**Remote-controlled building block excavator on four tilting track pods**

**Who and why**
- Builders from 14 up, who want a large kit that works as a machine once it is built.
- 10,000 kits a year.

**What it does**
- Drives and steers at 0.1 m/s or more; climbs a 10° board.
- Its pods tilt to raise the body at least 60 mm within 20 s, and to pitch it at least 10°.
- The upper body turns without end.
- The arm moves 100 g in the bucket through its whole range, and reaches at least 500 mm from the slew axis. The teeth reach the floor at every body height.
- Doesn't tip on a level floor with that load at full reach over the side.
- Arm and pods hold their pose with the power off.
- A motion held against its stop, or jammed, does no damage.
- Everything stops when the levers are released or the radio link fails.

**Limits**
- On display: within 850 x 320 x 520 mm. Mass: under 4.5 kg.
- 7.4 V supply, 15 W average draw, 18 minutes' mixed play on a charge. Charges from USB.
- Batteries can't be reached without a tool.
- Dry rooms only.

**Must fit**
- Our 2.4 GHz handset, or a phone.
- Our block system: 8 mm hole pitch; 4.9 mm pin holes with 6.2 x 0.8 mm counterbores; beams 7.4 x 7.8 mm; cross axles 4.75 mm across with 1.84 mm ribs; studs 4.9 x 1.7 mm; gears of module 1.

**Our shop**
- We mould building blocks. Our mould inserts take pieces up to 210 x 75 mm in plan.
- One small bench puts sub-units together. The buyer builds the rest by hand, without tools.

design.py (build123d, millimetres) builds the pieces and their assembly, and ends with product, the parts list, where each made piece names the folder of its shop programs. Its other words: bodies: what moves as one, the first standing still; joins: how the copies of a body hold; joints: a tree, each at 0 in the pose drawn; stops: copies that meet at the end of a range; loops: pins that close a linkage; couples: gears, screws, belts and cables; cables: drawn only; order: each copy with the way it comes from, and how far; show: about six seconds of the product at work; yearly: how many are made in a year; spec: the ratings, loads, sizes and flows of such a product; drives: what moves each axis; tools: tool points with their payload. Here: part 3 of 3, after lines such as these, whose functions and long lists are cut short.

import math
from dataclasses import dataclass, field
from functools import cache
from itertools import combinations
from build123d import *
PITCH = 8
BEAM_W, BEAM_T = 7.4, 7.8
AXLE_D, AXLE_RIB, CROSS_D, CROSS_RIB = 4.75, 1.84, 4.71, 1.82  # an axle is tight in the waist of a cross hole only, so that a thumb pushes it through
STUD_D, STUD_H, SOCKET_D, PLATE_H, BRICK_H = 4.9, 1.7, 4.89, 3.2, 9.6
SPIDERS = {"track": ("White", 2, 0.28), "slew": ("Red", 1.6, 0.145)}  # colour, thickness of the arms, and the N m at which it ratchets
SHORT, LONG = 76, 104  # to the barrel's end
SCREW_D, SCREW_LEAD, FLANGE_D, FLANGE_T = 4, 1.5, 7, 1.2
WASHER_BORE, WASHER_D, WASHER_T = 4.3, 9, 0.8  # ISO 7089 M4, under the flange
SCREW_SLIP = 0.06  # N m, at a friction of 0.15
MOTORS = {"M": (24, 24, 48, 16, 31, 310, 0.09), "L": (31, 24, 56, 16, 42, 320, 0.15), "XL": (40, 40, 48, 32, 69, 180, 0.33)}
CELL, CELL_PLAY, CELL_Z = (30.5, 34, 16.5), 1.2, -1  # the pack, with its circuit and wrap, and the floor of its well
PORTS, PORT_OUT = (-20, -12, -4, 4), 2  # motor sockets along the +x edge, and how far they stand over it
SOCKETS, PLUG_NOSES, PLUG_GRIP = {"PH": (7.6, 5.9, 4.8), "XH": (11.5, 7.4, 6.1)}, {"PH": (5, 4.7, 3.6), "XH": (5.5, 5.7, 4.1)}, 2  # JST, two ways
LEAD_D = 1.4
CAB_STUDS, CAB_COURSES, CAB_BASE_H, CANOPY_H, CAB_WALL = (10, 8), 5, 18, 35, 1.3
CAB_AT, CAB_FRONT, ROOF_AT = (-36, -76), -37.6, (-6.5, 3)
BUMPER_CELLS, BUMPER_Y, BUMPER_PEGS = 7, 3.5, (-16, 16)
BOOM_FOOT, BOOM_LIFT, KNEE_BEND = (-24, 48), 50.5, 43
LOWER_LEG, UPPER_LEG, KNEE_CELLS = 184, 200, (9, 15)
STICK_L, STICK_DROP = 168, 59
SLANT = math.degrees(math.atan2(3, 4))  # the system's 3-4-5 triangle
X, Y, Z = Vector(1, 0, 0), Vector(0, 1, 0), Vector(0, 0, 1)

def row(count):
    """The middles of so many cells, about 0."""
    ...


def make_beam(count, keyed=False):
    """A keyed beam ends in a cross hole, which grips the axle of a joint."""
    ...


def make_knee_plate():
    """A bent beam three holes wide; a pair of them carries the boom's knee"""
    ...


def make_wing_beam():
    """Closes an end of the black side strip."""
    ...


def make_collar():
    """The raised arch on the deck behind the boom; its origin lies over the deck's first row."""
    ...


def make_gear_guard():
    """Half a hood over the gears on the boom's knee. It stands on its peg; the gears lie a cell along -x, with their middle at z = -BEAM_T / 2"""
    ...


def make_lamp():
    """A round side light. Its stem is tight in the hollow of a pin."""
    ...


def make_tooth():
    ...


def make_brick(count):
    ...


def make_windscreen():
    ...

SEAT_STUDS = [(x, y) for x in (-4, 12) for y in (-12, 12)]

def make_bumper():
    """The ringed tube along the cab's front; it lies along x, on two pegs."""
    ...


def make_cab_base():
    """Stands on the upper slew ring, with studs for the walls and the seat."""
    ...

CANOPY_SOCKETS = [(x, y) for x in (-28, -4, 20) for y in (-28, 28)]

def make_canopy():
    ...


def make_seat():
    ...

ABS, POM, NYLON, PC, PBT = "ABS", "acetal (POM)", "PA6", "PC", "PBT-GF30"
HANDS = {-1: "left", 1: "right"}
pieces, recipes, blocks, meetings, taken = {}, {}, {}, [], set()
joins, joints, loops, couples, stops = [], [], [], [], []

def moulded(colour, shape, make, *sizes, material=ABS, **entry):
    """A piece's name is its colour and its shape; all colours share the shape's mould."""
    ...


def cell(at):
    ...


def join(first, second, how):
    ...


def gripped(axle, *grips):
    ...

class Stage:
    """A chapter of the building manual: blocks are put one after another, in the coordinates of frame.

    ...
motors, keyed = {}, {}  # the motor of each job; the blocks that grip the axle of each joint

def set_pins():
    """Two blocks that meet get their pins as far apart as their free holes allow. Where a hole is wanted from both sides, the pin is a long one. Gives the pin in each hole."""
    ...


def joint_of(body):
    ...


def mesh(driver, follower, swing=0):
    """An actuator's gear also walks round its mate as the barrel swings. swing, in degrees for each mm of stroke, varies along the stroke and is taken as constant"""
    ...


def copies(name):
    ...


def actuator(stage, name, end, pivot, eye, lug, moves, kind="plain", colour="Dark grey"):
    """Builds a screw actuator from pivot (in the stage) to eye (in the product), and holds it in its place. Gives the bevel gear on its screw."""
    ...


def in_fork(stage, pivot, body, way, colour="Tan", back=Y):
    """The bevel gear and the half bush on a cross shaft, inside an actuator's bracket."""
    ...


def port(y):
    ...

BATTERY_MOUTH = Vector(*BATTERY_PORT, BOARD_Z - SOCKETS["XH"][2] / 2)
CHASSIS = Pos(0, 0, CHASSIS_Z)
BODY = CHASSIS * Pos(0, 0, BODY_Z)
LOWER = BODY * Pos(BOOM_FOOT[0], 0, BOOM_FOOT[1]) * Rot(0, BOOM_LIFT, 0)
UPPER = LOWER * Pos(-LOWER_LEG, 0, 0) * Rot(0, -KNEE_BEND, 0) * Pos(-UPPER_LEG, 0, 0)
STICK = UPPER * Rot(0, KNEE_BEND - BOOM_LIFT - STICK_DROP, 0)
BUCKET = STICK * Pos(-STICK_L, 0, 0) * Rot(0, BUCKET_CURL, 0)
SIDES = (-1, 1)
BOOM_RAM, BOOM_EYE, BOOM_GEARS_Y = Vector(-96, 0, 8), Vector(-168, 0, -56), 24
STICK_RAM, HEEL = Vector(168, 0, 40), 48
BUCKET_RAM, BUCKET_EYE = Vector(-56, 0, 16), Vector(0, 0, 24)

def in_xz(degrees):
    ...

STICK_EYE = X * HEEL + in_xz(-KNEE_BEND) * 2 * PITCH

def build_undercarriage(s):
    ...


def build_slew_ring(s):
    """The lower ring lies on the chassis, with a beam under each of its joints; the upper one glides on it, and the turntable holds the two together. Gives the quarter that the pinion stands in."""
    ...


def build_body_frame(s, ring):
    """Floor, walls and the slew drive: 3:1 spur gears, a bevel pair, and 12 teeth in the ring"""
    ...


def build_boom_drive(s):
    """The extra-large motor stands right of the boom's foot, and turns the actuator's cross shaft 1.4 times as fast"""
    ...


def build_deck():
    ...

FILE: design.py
def build_tail():
    """The sloping tail hangs between the side walls on a 3-4-5 slant."""
    s = Stage("tail", "upper body", BODY * Pos(232, 0, 40) * Rot(0, SLANT, 0))
    for y in (-56, 0, 56):
        column = Stage(f"tail column {y // 56 + 2}", s.body, s.frame)
        column.smooth((0, y - 24, -32), (0, y + 24, -8), X)
        column.beam("White", (0, y - 24, -40), (0, y + 24, -40), Z, way=-Z)
        column.beam("White", (0, y - 24, 0), (0, y + 24, 0), Z, way=Z)
        s.fit(column, Y)
    for count, y in ((3, -72), (7, -32), (1, 0), (7, 32), (3, 72)):
        s.curved(count, (0, y, 8), X, Z, colour="Red" if count == 1 else "White", pins="Blue")
    for side in SIDES:
        s.posts("White", 88 * side, (0, -40, 0))
    return s


def build_cab():
    s = Stage("cab", "upper body", BODY * Pos(*CAB_AT))
    xs, ys = row(CAB_STUDS[0]), row(CAB_STUDS[1])
    base = s.put(moulded("Smoked", "cab base", make_cab_base, material=PC), (0, 0, 0), X, Z)
    join(s.put(moulded("Smoked", "cab bumper", make_bumper, material=PC), (CAB_FRONT - BEAM_W / 2, BUMPER_Y, 0), Y, -X, -X), base, "press")
    floor, studs = CAB_BASE_H - PITCH / 2, {}

    def stack(name, spots, at, along):
        block = s.put(name, at, along, Z, Z)
        for under in dict.fromkeys(studs.get(spot, base) for spot in spots):
            join(block, under, "press")
        studs.update(dict.fromkeys(spots, block))

    stack(moulded("Black", "cab chair", make_seat), SEAT_STUDS, (0, 0, floor), X)
    stack(moulded("Smoked", "windscreen", make_windscreen, material=PC), [(xs[0], y) for y in ys[1:-1]], (xs[0], 0, floor), Y)
    for course in range(CAB_COURSES):
        walls = [([(x, y) for x in xs], (3, 3, 3) if course % 2 else (4, 4, 2), X) for y in (ys[0], ys[-1])]
        walls.append(([(xs[-1], y) for y in (ys if course % 2 else ys[1:])], (4, 4) if course % 2 else (4, 2), Y))
        for spots, counts, along in walls:
            for count in counts:
                under, spots = spots[:count], spots[count:]
                stack(moulded("Smoked", f"brick {count}", make_brick, count, material=PC), under, (Vector(under[0]) + Vector(under[-1])) / 2 + Z * (floor + course * BRICK_H), along)
    stack(moulded("Smoked", "canopy", make_canopy, material=PC), CANOPY_SOCKETS, (0, 0, floor + CAB_COURSES * BRICK_H), X)
    return s


def build_body_skin(s):
    for side in (1, -1):
        s.rows("White", 96 * side, (176, 184, 0), (168, 208, 8), (168, 184, 32), (168, 232, 40))
        if side == 1:
            s.fit(build_tail(), -Y)
    for z in (8, 40):  # the boom motor's housing
        s.open_frame("Black", (-48, 56, z), (-16, 88, z))
        s.rows("White", 96, (-48, -16, z))
    s.panel("White", (-104, 56, 8), (-104, 104, 40), -X)
    s.panel("White", (-96, 104, 8), (-16, 104, 40), Y)
    s.fit(build_deck(), Z, pins="White")
    s.put(moulded("White", "boom collar", make_collar), (8, 0, 72), X, Z, Z)
    s.curved(7, (-96, 72, 64), Z, -X)
    s.curved(11, (-40, 96, 64), Z, Y)
    for side in SIDES:
        y, out = 96 * side, Y * side
        s.panel("Black", (16, y, 24), (96, y, 40), out)
        s.panel("Black", (104, y, 24), (152, y, 40), out)
        s.posts("White", y, (8, 24, 40), (160, 24, 40))
        for x, along, pins in ((8, X, "Red"), (160, -X, "Blue")):
            s.put(moulded("White", "wing beam", make_wing_beam), (x, 104 * side, 32), along, -Y, pins=pins)
        for x, pins in ((32, "Black"), (88, "Blue"), (144, "Blue")):
            s.curved(7, (x, y, 0), -Z, out, pins=pins)
        for count, x, pins in ((7, 32, "Black"), (7, 88, "Blue"), (11, 160, "Blue")):
            s.curved(count, (x, y, 64), Z, out, pins=pins)
        s.curved(5, (224, y, 64), Z, out, X, 16)
        flank = Stage(f"{HANDS[side]} flank", s.body, s.frame)
        flank.fairing(5, (200, 104 * side, 16), Z, out, -X)
        flank.beam("White", (176, 104 * side, 40), (232, 104 * side, 40), Z, way=Z)
        flank.cross_beam("White", (168, 104 * side, 24), (168, 104 * side, 40), X, way=-X)
        s.fit(flank, out, pins="Black")
    s.fit(build_cab(), Z, travel=110)


def fit_lamps(s, pins):
    for side in SIDES:
        hole, out = Vector(216, 96 * side, 64), Y * side
        join(s.put(moulded("Amber", "side lamp", make_lamp, material=PC), hole + out * BEAM_T / 2, X, out), pins[cell(s.point(hole))], "press")


# ---------------------------------------------------------------- arm

def build_stick_drive(s):
    """The motor lies in the boom's upper leg; four like spur gears climb behind the actuator, and three bevel gears take the drive through its pivot."""
    s.open_frame("Black", (112, -8, -16), (112, 8, 0))
    output = s.motor("stick", "L", (172, 0, -8), X, X)
    s.open_frame("Black", (176, -8, -16), (176, 8, 0), way=X)
    return output


def build_boom():
    s = Stage("boom", "boom", LOWER)
    foot, post = s.point((-64, 0, 24)), Plane(UPPER).from_local_coords((UPPER_LEG, 0, 16))
    strut, tie, span = 14 * PITCH, 5 * PITCH, post - foot
    apex = foot + span.normalized().rotate(Axis.Y, math.degrees(math.acos((strut ** 2 + span.length ** 2 - tie ** 2) / (2 * strut * span.length)))) * strut
    drive = Stage("stick motor mount", s.body, UPPER)
    output = build_stick_drive(drive)
    knee, lug = moulded("White", "knee plate", make_knee_plate), moulded("White", "lug beam", make_beam, 11, material=PBT)  # glass-filled like the axles, to bear a stalled motor

    # The right spine, then layer by layer toward the left
    s.put(knee, (-LOWER_LEG, 16, 0), -X, -Y)
    s.rows("White", 8, (-160, -16, 0), way=-Y)
    s.cross_beam("White", (-152, 8, -8), (-104, 8, -8), way=-Y)
    s.put(lug, BOOM_EYE + (0, 8, 40), Z, way=-Y)
    s.frame = UPPER
    s.rows("White", 8, (48, 96, 0), way=-Y)
    s.bent("White", (184, 8, -24), (184, 8, 24), 3, 90, -X, way=-Y)  # carries the stick's actuator
    s.posts("White", 8, (200, 0, 16), way=-Y)
    s.rows("White", 8, (48, 96, -8), (48, 96, 8), way=-Y)
    s.rows("White", 16, (40, 80, -8), (56, 80, 8))
    s.posts("White", 8, (40, -16, 16), way=-Y)
    s.fit(drive, -Y)
    s.plate("White", (32, 0, -24), (104, 0, 8), way=-Y)
    s.rows("White", 0, (40, 104, 16), way=-Y)
    s.rows("White", 8, (48, 160, 16), (32, 176, -24))
    s.rows("White", 0, (112, 176, -24), way=-Y)
    s.bent("White", (112, 0, 16), (176, 0, 16), 2, 90, Z, way=-Y)  # ties the top chord to the actuator's anchor
    s.rows("White", 8, (168, 176, 16))
    for x in (184, 200):
        s.cross_beam("White", (x, 0, -8), (x, 0, 40), X, way=-Y)
    gears = []
    for z, body in ((-8, output.body), (8, "stick lower idler"), (24, "stick upper idler"), (40, "stick input shaft")):
        if z > 0:
            s.hinge(body, (192, 0, z), X)
        gears.append(s.gear(16, (192, 0, z), body, X, "Grey", way=Z, travel=60))
        if z < 40:
            s.axle((168 if z < 0 else 184, 0, z), (200, 0, z), [gears[-1], output] if z < 0 else gears[-1:])
    entry = s.bevel(STICK_RAM, X, "stick input shaft", "Grey", way=-X)
    s.axle((176, 0, 40), (200, 0, 40), [gears[3], entry, s.bush((178, 0, 40), entry.body, X, half=True, way=Z)])
    s.frame = LOWER
    for x in (-80, -168):
        s.plate("White", (x, 0, -16), (x + 80, 0, 16), way=-Y)
    s.posts("White", 8, (0, -16, 24))
    s.rows("White", 0, (-48, 0, 24), (-168, -120, 24), way=-Y)
    s.rows("White", 8, (-160, -16, 24))
    s.frame = Location()
    s.beam("White", foot, apex, way=-Y)
    down = (foot - apex).normalized() * PITCH
    for side in SIDES:
        s.beam("White", apex + Y * 8 * side, apex + down * 7 + Y * 8 * side, pins="Blue")
    s.frame = UPPER
    s.rows("White", -8, (48, 96, -8), (48, 96, 0), (48, 96, 8), (48, 160, 16), (168, 176, 16), (32, 176, -24))
    s.posts("White", -8, (40, -16, 16), (200, 0, 16))
    s.bent("White", (184, -8, -24), (184, -8, 24), 3, 90, -X)
    s.rows("White", -16, (40, 80, -8), (56, 80, 8))
    s.frame = LOWER
    s.posts("White", -8, (0, -16, 24))
    s.put(lug, BOOM_EYE + (0, -8, 40), Z)
    s.cross_beam("White", (-152, -8, -8), (-104, -8, -8))
    s.rows("White", -8, (-160, -16, 0), (-160, -16, 24))
    s.put(knee, (-LOWER_LEG, -16, 0), -X, -Y)

    # Skin
    for side in SIDES:
        y, out = 16 * side, Y * side
        s.frame = LOWER
        s.rows("White", 8 * side, (-160, -16, 16))
        s.cross_beam("White", (-96, 8 * side, -8), (-48, 8 * side, -8))
        s.rows("White", y, (-112, 0, 0), (-112, -16, -8))
        s.cross_beam("White", (-160, 24 * side, -8), (-16, 24 * side, -8))
        for x0, x1 in ((-160, -80), (-72, -32)):
            s.beam("White", (x0, 24 * side, 0), (x1, 24 * side, 0), Z, way=Z)
        keyed.setdefault("boom", []).append(s.keyed_beam("White", (-24, 24 * side, 0), (0, 24 * side, 0)))
        for x in (-72, -128):
            s.curved(7, (x, 8 * side, -16), -out, -Z)
        s.curved(11, (-80, y, 24), Z, out)
        s.curved(3, (-24, y, 24), Z, out)
        s.curved(1, (-128, y, 24), Z, out)
        s.curved(6, (-156, y, 24), Z, out, -X, 10)
        s.frame = UPPER
        keyed.setdefault("stick", []).append(s.keyed_beam("White", (80, y, 0), (0, y, 0)))
        for z, top in ((16, Z), (-24, -Z)):
            s.curved(6, (44, y, z), top, out, -X, 10)
            s.curved(10, (108, y, z), top, out)
            s.curved(7, (176, y, z), top, out, X, 10)
        hole = Vector(192 - PITCH * side, 0, 32)
        s.peg_in(s.put(moulded("White", "gear guard", make_gear_guard), hole + out * BEAM_T / 2, -X * side, out), hole)
        s.bent("White", (184, y, 24), (168, y, 24), 3, 90, Z)
        s.frame = Location()
        s.beam("White", post + Y * y, apex + Y * y)

    s.frame = UPPER
    shaft, eye = s.hinge("stick cross shaft", STICK_RAM), Plane(STICK).from_local_coords(STICK_EYE)
    grips = in_fork(s, STICK_RAM, shaft, -X, "Grey")
    screw = actuator(s, "stick", LONG, STICK_RAM, eye, -Z, "stick", colour="White")
    s.axle(STICK_RAM + Y * 16, STICK_RAM - Y * 16, grips, "Blue")
    mesh(screw, grips[0], 0.18)
    mesh(grips[0], entry)
    for driver, follower in zip(gears[::-1], gears[-2::-1]):
        mesh(driver, follower)
    return s


def build_stick():
    """The medium motor and the bucket's actuator lie in line between its back and its front.
    A frame in each side bears the actuator's shaft, and one in the heel joins back and front."""
    s = Stage("stick", "stick", STICK)
    drive = Stage("bucket drive", s.body, s.frame)
    drive.open_frame("Black", (16, -8, 8), (16, 8, 24))
    output = drive.motor("bucket", "M", (-36, 0, 16), -X, -X)
    drive.open_frame("Black", (-40, -8, 8), (-40, 8, 24), way=-X)
    axle = drive.axle((-32, 0, 16), (-48, 0, 16), [output])
    gripped(axle, drive.bush((-40, 0, 16), output.body, X, way=-X), drive.bush((-46, 0, 16), output.body, X, half=True, way=-X))
    entry = drive.bevel(BUCKET_RAM, X, output.body, "Grey", way=-X)
    gripped(axle, entry)

    def chords(y):
        s.bent("White", (-64, y, 0), (HEEL, y, 0), 3, KNEE_BEND, -Z, wide=BEAM_T, way=-Y)
        s.rows("White", y, (-STICK_L, -88, 0), way=-Y)
        s.bent("White", (-88, y, 32), (-136, y, 32), 3, 90, -Z, way=-Y)

    def heel_plates(y):
        for x in (24, 48):
            s.plate("White", (x, y, 8), (x + 16, y, 24))

    s.open_frame("White", (-136, 16, 0), (-40, 16, 16))
    chords(8)
    s.fit(drive, -Y)
    s.open_frame("White", (24, 0, 0), (56, 0, 32), way=-Y)
    s.rows("White", 8, (-80, 64, 32))
    heel_plates(8)
    s.rows("White", 0, (-STICK_L, -88, 0), (-64, -32, 0), (-8, 16, 0), (-96, -16, 32), (-8, 16, 32), way=-Y)  # the motor's lead leaves through the gap
    s.posts("White", 0, (64, 8, 32), way=-Y)
    shaft = s.hinge("bucket cross shaft", BUCKET_RAM)
    ram = Stage("bucket actuator on its shaft", s.body, s.frame)
    screw = actuator(ram, "bucket", SHORT, BUCKET_RAM, Plane(BUCKET).from_local_coords(BUCKET_EYE), -Z, "bucket", "bucket")
    grips = in_fork(ram, BUCKET_RAM, shaft, X, "Grey", -Y)
    ram.axle(BUCKET_RAM + Y * 16, BUCKET_RAM - Y * 16, grips)
    s.fit(ram, -Y)
    mesh(screw, grips[0], 0.04)
    mesh(grips[0], entry)
    chords(-8)
    s.rows("White", -8, (-80, 64, 32))
    heel_plates(-8)
    s.open_frame("White", (-136, -16, 0), (-40, -16, 16))
    for side in SIDES:
        y, out = 16 * side, Y * side
        s.rows("White", y, (-32, 48, 16), (-32, 48, 8), (24, 48, 0))
        for x0, x1 in ((-136, -24), (-16, 48)):
            s.cross_beam("White", (x0, 24 * side, 0), (x1, 24 * side, 0), pins="Blue", pinned=4)
        s.cross_beam("White", (-40, 24 * side, 8), (8, 24 * side, 8))
        s.beam("White", (-136, 24 * side, 8), (-48, 24 * side, 8), Z, way=Z)
        s.beam("White", (16, 24 * side, 8), (48, 24 * side, 8), Z, way=Z)
        for count, x in ((11, -104), (11, -16), (1, 32)):
            s.curved(count, (x, y, 32), Z, out)
        s.curved(4, (52, y, 32), Z, out, X, 10)
    return s


def build_bucket():
    s = Stage("bucket", "bucket", BUCKET)
    s.rows("White", 0, (-40, -24, 24))
    floor = Stage("bucket floor", s.body, s.frame)
    floor.panel("White", (-64, -40, -32), (-64, 40, 0), X)
    floor.beam("White", (-64, -24, 8), (-64, 24, 8), Z, way=Z)
    floor.curved(7, (-64, 0, 16), -X, Z)
    floor.beam("White", (-64, -56, -40), (-64, 56, -40), Z, way=-Z)
    for y in range(-56, 57, 16):
        floor.peg_in(floor.put(moulded("White", "bucket tooth", make_tooth, material=POM), (-64, y, -40 - BEAM_T / 2), X, -Z, -Z), (-64, y, -40))
    for side in (1, -1):
        out = Y * side
        s.rows("White", 8 * side, (-40, -24, 24))
        keyed.setdefault("bucket", []).append(s.bent("White", (-40, 16 * side, 24), BUCKET_EYE + out * 16, 4, 90, -Z, True))
        s.bent("White", (-40, 24 * side, 24), (-8, 24 * side, 24), 4, 90 - SLANT, -Z)
        brow = [Vector(-8, 0, 24) + in_xz(SLANT - 90) * PITCH * k for k in (0, 3)]
        for y in (32, 40):
            s.bent("White", (-16, y * side, 24), (-64, y * side, 24), 3, 90, -Z)
            s.beam("White", brow[0] + out * y, brow[1] + out * y)
        s.posts("White", 48 * side, (-64, -32, 16))
        if side == 1:
            s.fit(floor, -Y, path=[s.direction(-Y * 10), s.direction(-Z * 60)])
    for side in SIDES:
        out = Y * side
        cheek = Stage(f"bucket {HANDS[side]} cheek", s.body, s.frame)
        cheek.fairing(7, (-32, 56 * side, -24), -X, out, Z)
        cheek.cross_beam("White", (-64, 56 * side, -32), (-64, 56 * side, 16), way=-X)
        s.fit(cheek, out)
        s.curved(7, (-32, 48 * side, 24), Z, out, pins="Red")
    return s


def hang_arm(s):
    s.frame = LOWER
    s.hinge("boom", (0, 0, 0), on="upper body")
    s.fit(build_boom(), -X + Z * 0.3, travel=60)
    s.axle(Y * 40, Y * -40, keyed["boom"])
    s.axle(BOOM_EYE + Y * 8, BOOM_EYE - Y * 8, keyed["boom eye"])
    s.frame = STICK
    s.hinge("stick", (0, 0, 0), on="boom")
    s.fit(build_stick(), Z)
    s.axle(Y * 24, Y * -24, keyed["stick"], "Blue")
    s.axle(STICK_EYE + Y * 8, STICK_EYE - Y * 8, keyed["stick eye"])
    s.frame = BUCKET
    s.hinge("bucket", (0, 0, 0), on="stick")
    s.fit(build_bucket(), -X)
    s.axle(Y * 16, Y * -16, keyed["bucket"], "Red")
    s.axle(BUCKET_EYE + Y * 16, BUCKET_EYE - Y * 16, keyed["bucket eye"], "Blue")
    s.frame = BODY


def set_ranges():
    """Each joint swings until the nut of its actuator meets an end."""
    for loop in loops:
        rod, hinge = map(joint_of, loop["between"])
        base, arm = joint_of(rod["on"])["at"] - hinge["at"], loop["at"] - hinge["at"]
        base, arm = base - Y * base.Y, arm - Y * arm.Y
        drawn, sense = (arm - base).length, math.copysign(1, base.cross(arm).dot(hinge["axis"]))
        ends = [math.degrees(math.acos((base.length ** 2 + arm.length ** 2 - (drawn + stroke) ** 2) / (2 * base.length * arm.length))) for stroke in rod["range"]]
        hinge["range"] = sorted(math.trunc(10 * sense * (angle - base.get_angle(arm))) / 10 for angle in ends)


LOWER_BOX = CHASSIS * Plane((-48, 0, 0), x_dir=Z, z_dir=X).location
UPPER_BOX = BODY * Plane((128, 0, 24), x_dir=Z, z_dir=X).location
machine = Stage("excavator", "chassis", CHASSIS)
build_undercarriage(machine)
build_body_frame(machine, build_slew_ring(machine))
build_boom_drive(machine)
hang_arm(machine)
build_body_skin(machine)
fit_lamps(machine, set_pins())
set_ranges()


# ---------------------------------------------------------------- drives and leads

MESH_EFFICIENCY, RATED_SHARE = 0.92, 0.4  # a motor is rated at this share of its stall torque
FRICTION, FLANK_D = 0.12, SCREW_D - 0.65 * SCREW_LEAD  # greased steel on plastic
SCREW_ARM = SCREW_LEAD / (2 * math.pi)  # N mm for each N of thrust, without friction
# Thread and flange take seven tenths of a screw's work, so no load can turn it back.
SCREW_EFFICIENCY = SCREW_LEAD / (SCREW_LEAD + math.pi * FRICTION * (FLANK_D / math.cos(math.radians(30)) + (FLANGE_D + WASHER_BORE) / 2))
# The thrust also bears on the turning cross shaft, in the bracket and in the frame; the builder greases both.
RAM_EFFICIENCY = 1 / (1 / SCREW_EFFICIENCY + MESH_EFFICIENCY * FRICTION * AXLE_D / SCREW_ARM)


def drive(job):
    """What a motor gives at its joint, through its gears, clutches and screws, in the pose as drawn."""
    case, output, size = motors[job]
    rpm, stall = MOTORS[size][5:]
    name, ratio, efficiency, most = f"{job} motor", 1, 1, stall
    kind = job.split()[-1]
    clutches = 2 if kind in ("track", "tilt") else 1
    while couple := next((couple for couple in couples if couple["follows"] == name), None):
        name, ratio = couple["drive"], ratio * abs(couple["ratio"])
        efficiency *= RAM_EFFICIENCY if name.endswith("rod") else MESH_EFFICIENCY
        if name.endswith("rod"):
            most = min(stall, clutches * SCREW_SLIP * SCREW_EFFICIENCY / SCREW_ARM / math.radians(ratio) / efficiency)
        elif "clutch" in couple["between"][1]:
            most = min(stall, clutches * SPIDERS[kind][2] / ratio / efficiency)
    if name != job:
        rod, hinge = joint_of(name), next(joint for joint in joints if joint["name"] == job)
        ratio *= math.radians((rod["at"] - hinge["at"]).cross(rod["axis"]).Y)
    rated, peak = (round(torque * abs(ratio) * efficiency, 2) for torque in (min(RATED_SHARE * stall, most), most))
    return {"joint": job, "by": [case.name, output.name], "rated": rated, "peak": peak, "speed": round((1 - RATED_SHARE) * 6 * rpm / abs(ratio), 1)}


def pitched(degrees):
    """The pose of the undercarriage that tips the machine's nose down."""
    return {"rear tilt": degrees, "front tilt": -degrees, "left track": degrees, "right track": degrees}


def run(body, frame, *points):
    """A lead's way through one link: (point, direction) in that link's frame."""
    plane = Plane(frame)
    return [[body, plane.from_local_coords(at), (plane.from_local_coords(way) - plane.origin).normalized()] for at, way in points]

def lead(body, box, socket, way):
    return {"d": LEAD_D, "finish": "black rubber", "through": way + run(body, box, (port(PORTS[socket]) + X * PLUG_GRIP, -X))}


def leads():
    low, high = (Plane(box).from_local_coords(port(0)).X for box in (LOWER_BOX, UPPER_BOX))
    listed = []
    for side, socket in ((1, 0), (-1, 3)):  # track motors; the loops let the box come out with its plugs in
        y, back = 16 * side, -PORTS[socket]
        listed.append(lead("chassis", LOWER_BOX, socket, run("chassis", CHASSIS, ((8, y, 18.7), Z), ((8, y, 25), Z), ((14, y, 31), X), ((21, y, 31), X), ((27, y, 25), -Z), ((34, y, 12), X),
                                                             ((41, back, 27), Z), ((34, back, 34), -X), ((low + 7, back, 34), -X))))
    for e, socket, hang in ((1, 1, [((54, 5), -Z), ((48, -12), -X), ((42, 5), Z), ((42, 27), Z), ((35, 34), -X)]), (-1, 2, [((-53.5, 19), Z), ((-53.5, 27), Z), ((-46, 34), X)])):  # tilt motors
        y, inward = -PORTS[socket], -X * e
        listed.append(lead("chassis", LOWER_BOX, socket, run("chassis", CHASSIS, ((60.3 * e, y, 12), inward), *[((x, y, z), way) for (x, z), way in hang], ((low + 7 * e, y, 34), inward))))

    def over_box(y):
        return run("upper body", BODY, ((132, y, 57.5), X), ((high - 7, y, 58), X))

    def down_boom(y, socket):
        return (run("boom", UPPER, ((186, y, -16), X)) + run("boom", LOWER, ((-170, y, -16), X), ((-28, y, -16), X))
                + run("upper body", BODY, ((14, y, 15), X), ((23, y, 24), Z), ((23, y / 2, 41), Z), ((30, y / 2, 48), X), ((114, y / 2, 48), X)) + over_box(-PORTS[socket]))

    ways = [run("upper body", BODY, ((-72, 72, 43.7), Z), ((-65, 72, 51), X), ((0, 56, 48), X), ((160, 56, 48), X), ((176, 36, 48), -Y), ((high + 7, -PORTS[0], 58), -X)),
            run("boom", UPPER, ((140, 11.2, -14), X + Y - Z * 0.5), ((156, 16, -16), X)) + down_boom(16, 1),
            run("upper body", BODY, ((106.7, -PORTS[2], 32), X), ((122, -PORTS[2], 46), Z)) + over_box(-PORTS[2]),
            run("stick", STICK, ((-20, 0, 4.3), -Z), ((-20, 0, -3), -Z), ((-20, -6, -11), -Y - Z * 0.4)) + run("boom", UPPER, ((36, -16, -16), X)) + down_boom(-16, 3)]
    listed += [lead("upper body", UPPER_BOX, socket, way) for socket, way in enumerate(ways)]
    for body, box in (("chassis", LOWER_BOX), ("upper body", UPPER_BOX)):
        for side, colour in zip(SIDES, ("black", "red")):
            end = BATTERY_MOUTH + (1.25 * side, -PLUG_GRIP, 0)
            start = (-CELL[0] / 2, end.Y + end.X + CELL[0] / 2, end.Z - 0.5)
            listed.append({"d": LEAD_D, "finish": f"{colour} plastic", "through": run(body, box, (start, -X), (end, Y))})
    return listed


if __name__ == "__main__":
    assembly = Compound(children=[
        *copies("Dark grey actuator bracket"),  # Dark grey actuator bracket
        *copies("White actuator bracket"),  # White actuator bracket
        *copies("Grey actuator cap"),  # Grey actuator cap
        *copies("Dark grey actuator eye"),  # Dark grey actuator eye
        *copies("Actuator rod long"),  # Actuator rod long
        *copies("Actuator rod short"),  # Actuator rod short
        *copies("Black axle 11"),  # Black axle 11
        *copies("Black axle 14"),  # Black axle 14
        *copies("Black axle 21"),  # Black axle 21
        *copies("Black axle 3"),  # Black axle 3
        *copies("Red axle 3"),  # Red axle 3
        *copies("Black axle 4"),  # Black axle 4
        *copies("Black axle 5"),  # Black axle 5
        *copies("Blue axle 5"),  # Blue axle 5
        *copies("Grey axle 5"),  # Grey axle 5
        *copies("Red axle 5"),  # Red axle 5
        *copies("Black axle 6"),  # Black axle 6
        *copies("Black axle 7"),  # Black axle 7
        *copies("Blue axle 7"),  # Blue axle 7
        *copies("Black axle 9"),  # Black axle 9
        *copies("Black beam 11"),  # Black beam 11
        *copies("White beam 11"),  # White beam 11
        *copies("White beam 12"),  # White beam 12
        *copies("Black beam 13"),  # Black beam 13
        *copies("White beam 13"),  # White beam 13
        *copies("White beam 15"),  # White beam 15
        *copies("Black beam 18"),  # Black beam 18
        *copies("Black beam 19"),  # Black beam 19
        *copies("White beam 19"),  # White beam 19
        *copies("White beam 2"),  # White beam 2
        *copies("Black beam 3"),  # Black beam 3
        *copies("White beam 3"),  # White beam 3
        *copies("Black beam 4"),  # Black beam 4
        *copies("White beam 4"),  # White beam 4
        *copies("Black beam 5"),  # Black beam 5
        *copies("White beam 5"),  # White beam 5
        *copies("White beam 6"),  # White beam 6
        *copies("Black beam 7"),  # Black beam 7
        *copies("White beam 7"),  # White beam 7
        *copies("White beam 8"),  # White beam 8
        *copies("Black beam 9"),  # Black beam 9
        *copies("White beam 9"),  # White beam 9
        *copies("White bent beam 15x3"),  # White bent beam 15x3
        *copies("White bent beam 5x4"),  # White bent beam 5x4
        *copies("Grey bevel gear"),  # Grey bevel gear
        *copies("Tan bevel gear"),  # Tan bevel gear
        *copies("White boom collar"),  # White boom collar
        *copies("Grey box lid"),  # Grey box lid
        *copies("Dark grey box tray"),  # Dark grey box tray
        *copies("Smoked brick 2"),  # Smoked brick 2
        *copies("Smoked brick 3"),  # Smoked brick 3
        *copies("Smoked brick 4"),  # Smoked brick 4
        *copies("Black bucket actuator nut"),  # Black bucket actuator nut
        *copies("White bucket tooth"),  # White bucket tooth
        *copies("Grey bush"),  # Grey bush
        *copies("Smoked cab base"),  # Smoked cab base
        *copies("Smoked cab bumper"),  # Smoked cab bumper
        *copies("Black cab chair"),  # Black cab chair
        *copies("Smoked canopy"),  # Smoked canopy
        *copies("Black clutch gear"),  # Black clutch gear
        *copies("White corner beam 3x3"),  # White corner beam 3x3
        *copies("White corner beam 6x4"),  # White corner beam 6x4
        *copies("White corner beam 7x3"),  # White corner beam 7x3
        *copies("White corner beam 9x2"),  # White corner beam 9x2
        *copies("Black cross beam 15"),  # Black cross beam 15
        *copies("White cross beam 15"),  # White cross beam 15
        *copies("Black cross beam 19"),  # Black cross beam 19
        *copies("White cross beam 19"),  # White cross beam 19
        *copies("Black cross beam 23"),  # Black cross beam 23
        *copies("Black cross beam 3"),  # Black cross beam 3
        *copies("White cross beam 3"),  # White cross beam 3
        *copies("Black cross beam 4"),  # Black cross beam 4
        *copies("White cross beam 4"),  # White cross beam 4
        *copies("Black cross beam 5"),  # Black cross beam 5
        *copies("Black cross beam 7"),  # Black cross beam 7
        *copies("White cross beam 7"),  # White cross beam 7
        *copies("White cross beam 9"),  # White cross beam 9
        *copies("Red curved panel 1"),  # Red curved panel 1
        *copies("White curved panel 1"),  # White curved panel 1
        *copies("White curved panel 10"),  # White curved panel 10
        *copies("White curved panel 11"),  # White curved panel 11
        *copies("White curved panel 3"),  # White curved panel 3
        *copies("White curved panel 7"),  # White curved panel 7
        *copies("White fairing 5x7 left"),  # White fairing 5x7 left
        *copies("White fairing 5x7 right"),  # White fairing 5x7 right
        *copies("White fairing 7x7 left"),  # White fairing 7x7 left
        *copies("White fairing 7x7 right"),  # White fairing 7x7 right
        *copies("Black flat panel 3x11"),  # Black flat panel 3x11
        *copies("Black flat panel 3x7"),  # Black flat panel 3x7
        *copies("White flat panel 3x7"),  # White flat panel 3x7
        *copies("Black flat panel 5x11"),  # Black flat panel 5x11
        *copies("White flat panel 5x11"),  # White flat panel 5x11
        *copies("White flat panel 5x7"),  # White flat panel 5x7
        *copies("White frame 3x13"),  # White frame 3x13
        *copies("Black frame 3x3"),  # Black frame 3x3
        *copies("Black frame 3x5"),  # Black frame 3x5
        *copies("Black frame 5x11"),  # Black frame 5x11
        *copies("Black frame 5x13"),  # Black frame 5x13
        *copies("Black frame 5x5"),  # Black frame 5x5
        *copies("White frame 5x5"),  # White frame 5x5
        *copies("Black frame 5x7"),  # Black frame 5x7
        *copies("Black frame 7x11"),  # Black frame 7x11
        *copies("Black frame 7x7"),  # Black frame 7x7
        *copies("Tan gear 12"),  # Tan gear 12
        *copies("Grey gear 16"),  # Grey gear 16
        *copies("Tan gear 20"),  # Tan gear 20
        *copies("Grey gear 28"),  # Grey gear 28
        *copies("White gear guard"),  # White gear guard
        *copies("Black glide rail"),  # Black glide rail
        *copies("Grey half bush"),  # Grey half bush
        *copies("Black hole plate 3x3"),  # Black hole plate 3x3
        *copies("White hole plate 3x3"),  # White hole plate 3x3
        *copies("White hole plate 5x10"),  # White hole plate 5x10
        *copies("Black hole plate 5x11"),  # Black hole plate 5x11
        *copies("White hole plate 5x11"),  # White hole plate 5x11
        *copies("Black hole plate 7x11"),  # Black hole plate 7x11
        *copies("Black idler wheel"),  # Black idler wheel
        *copies("White keyed beam 11"),  # White keyed beam 11
        *copies("White keyed beam 4"),  # White keyed beam 4
        *copies("White knee plate"),  # White knee plate
        *copies("Black ladder frame 3x21"),  # Black ladder frame 3x21
        *copies("Black lead clip"),  # Black lead clip
        *copies("Lead screw long"),  # Lead screw long
        *copies("Lead screw short"),  # Lead screw short
        *copies("Grey long actuator barrel"),  # Grey long actuator barrel
        *copies("Black long pin"),  # Black long pin
        *copies("Blue long pin"),  # Blue long pin
        *copies("Red long pin"),  # Red long pin
        *copies("White lug beam"),  # White lug beam
        *copies("Black pin"),  # Black pin
        *copies("Blue pin"),  # Blue pin
        *copies("Red pin"),  # Red pin
        *copies("White pin"),  # White pin
        *copies("Black plain actuator nut"),  # Black plain actuator nut
        *copies("Grey quarter bush"),  # Grey quarter bush
        *copies("Receiver board"),  # Receiver board
        *copies("Black release pin"),  # Black release pin
        *copies("Dark grey return roller"),  # Dark grey return roller
        *copies("Black ring gear quarter"),  # Black ring gear quarter
        *copies("Tan roller"),  # Tan roller
        *copies("Black screw bevel gear"),  # Black screw bevel gear
        *copies("Grey short actuator barrel"),  # Grey short actuator barrel
        *copies("Amber side lamp"),  # Amber side lamp
        *copies("Red slew clutch spider"),  # Red slew clutch spider
        *copies("White smooth panel 3x7"),  # White smooth panel 3x7
        *copies("White smooth panel 4x7"),  # White smooth panel 4x7
        *copies("White smooth panel 5x11"),  # White smooth panel 5x11
        *copies("White smooth panel 5x7"),  # White smooth panel 5x7
        *copies("Black spacer"),  # Black spacer
        *copies("White spacer"),  # White spacer
        *copies("Black sprocket"),  # Black sprocket
        *copies("Black star beam"),  # Black star beam
        *copies("Black stop axle 6.5"),  # Black stop axle 6.5
        *copies("Black swing arm plate"),  # Black swing arm plate
        *copies("White tapered panel 4 left"),  # White tapered panel 4 left
        *copies("White tapered panel 4 right"),  # White tapered panel 4 right
        *copies("White tapered panel 5 left"),  # White tapered panel 5 left
        *copies("White tapered panel 5 right"),  # White tapered panel 5 right
        *copies("White tapered panel 6 left"),  # White tapered panel 6 left
        *copies("White tapered panel 6 right"),  # White tapered panel 6 right
        *copies("White tapered panel 7 left"),  # White tapered panel 7 left
        *copies("White tapered panel 7 right"),  # White tapered panel 7 right
        *copies("Black tilt actuator nut"),  # Black tilt actuator nut
        *copies("White track clutch spider"),  # White track clutch spider
        *copies("Dark grey track link"),  # Dark grey track link
        *copies("Dark grey turntable base"),  # Dark grey turntable base
        *copies("Black turntable hub"),  # Black turntable hub
        *copies("Black wedge plate left"),  # Black wedge plate left
        *copies("Black wedge plate right"),  # Black wedge plate right
        *copies("Smoked windscreen"),  # Smoked windscreen
        *copies("White wing beam"),  # White wing beam
        *copies("Battery"),  # Battery
        *copies("Battery plug"),  # Battery plug
        *copies("Battery socket"),  # Battery socket
        *copies("Box screw"),  # Box screw
        *copies("Clutch ring"),  # Clutch ring
        *copies("Motor L case"),  # Motor L case
        *copies("Motor L output"),  # Motor L output
        *copies("Motor M case"),  # Motor M case
        *copies("Motor M output"),  # Motor M output
        *copies("Motor XL case"),  # Motor XL case
        *copies("Motor XL output"),  # Motor XL output
        *copies("Motor plug"),  # Motor plug
        *copies("Motor socket"),  # Motor socket
        *copies("Thrust washer"),  # Thrust washer
    ])

bodies = {"chassis": []}
for block in (block for kind in blocks.values() for block in kind):
    bodies.setdefault(block.body, []).append(block.name)

product = {
    "name": "Remote-controlled building block excavator on four tilting track pods",
    "yearly": 10000,
    "pieces": pieces,
    "bodies": bodies,
    "joins": joins,
    "joints": joints,
    "stops": stops,
    "loops": loops,
    "couples": couples,
    "drives": [drive(job) for job in motors],
    "tools": [{"on": "White bucket tooth-4", "at": Plane(BUCKET).from_local_coords((-64, -8, -56)), "payload_kg": 0.1}],
    # Each receiver box has its own rails, so no wire crosses the slew ring:
    #   7.4 V, 3 A from its 0.55 Ah battery through a keyed plug, a 4 A fuse and the power switch, which cuts all four bridges;
    #   3.3 V, 0.15 A from an AMS1117 for the ESP32-C3, whose radio takes the handset's or the phone's commands;
    #   8.4 V, 0.5 A into the battery through the jack and a diode, from the USB charging lead, whose plug holds the charger.
    # A motor runs only while its lever is held. A box lets its bridges sleep when the commands or the other box's beacon cease, so the upper switch, under the tail, stops all eight motors.
    # Each motor has a DRV8837 bridge of its own, good for 1.8 A, and a twin lead that ends in a keyed plug. There are no brakes or encoders: the screws lock themselves, and friction in the gears holds tracks and slew.
    #   Lower box, sockets 1 to 4: right track, rear tilt, front tilt, left track.
    #   Upper box, sockets 1 to 4: boom, stick, slew, bucket. The leads of stick and bucket slide under the boom's panels; a loop behind its foot gives what the pivots take.
    "cables": leads(),
    "order": machine.order(),  # in an actuator's fork, gear and bush are fed on one by one as the cross shaft is pushed through
    "show": [{"move": {**pitched(5), "boom": -18, "stick": 7, "bucket": 12}, "seconds": 1.4},
             {"move": {**pitched(0), "boom": -12, "stick": -20, "bucket": -48}, "seconds": 1.2},
             {"move": {**pitched(-5), "boom": 8, "slew": 80}, "seconds": 1.5},
             {"move": {"stick": 7, "bucket": 12}, "seconds": 1},
             {"move": {**pitched(0), "boom": 0, "stick": 0, "bucket": 0, "slew": 0}, "seconds": 1.4}],
    "spec": {"grams": 3800, "volts": 7.4, "watts": 15, "run_hours": 0.3},
}
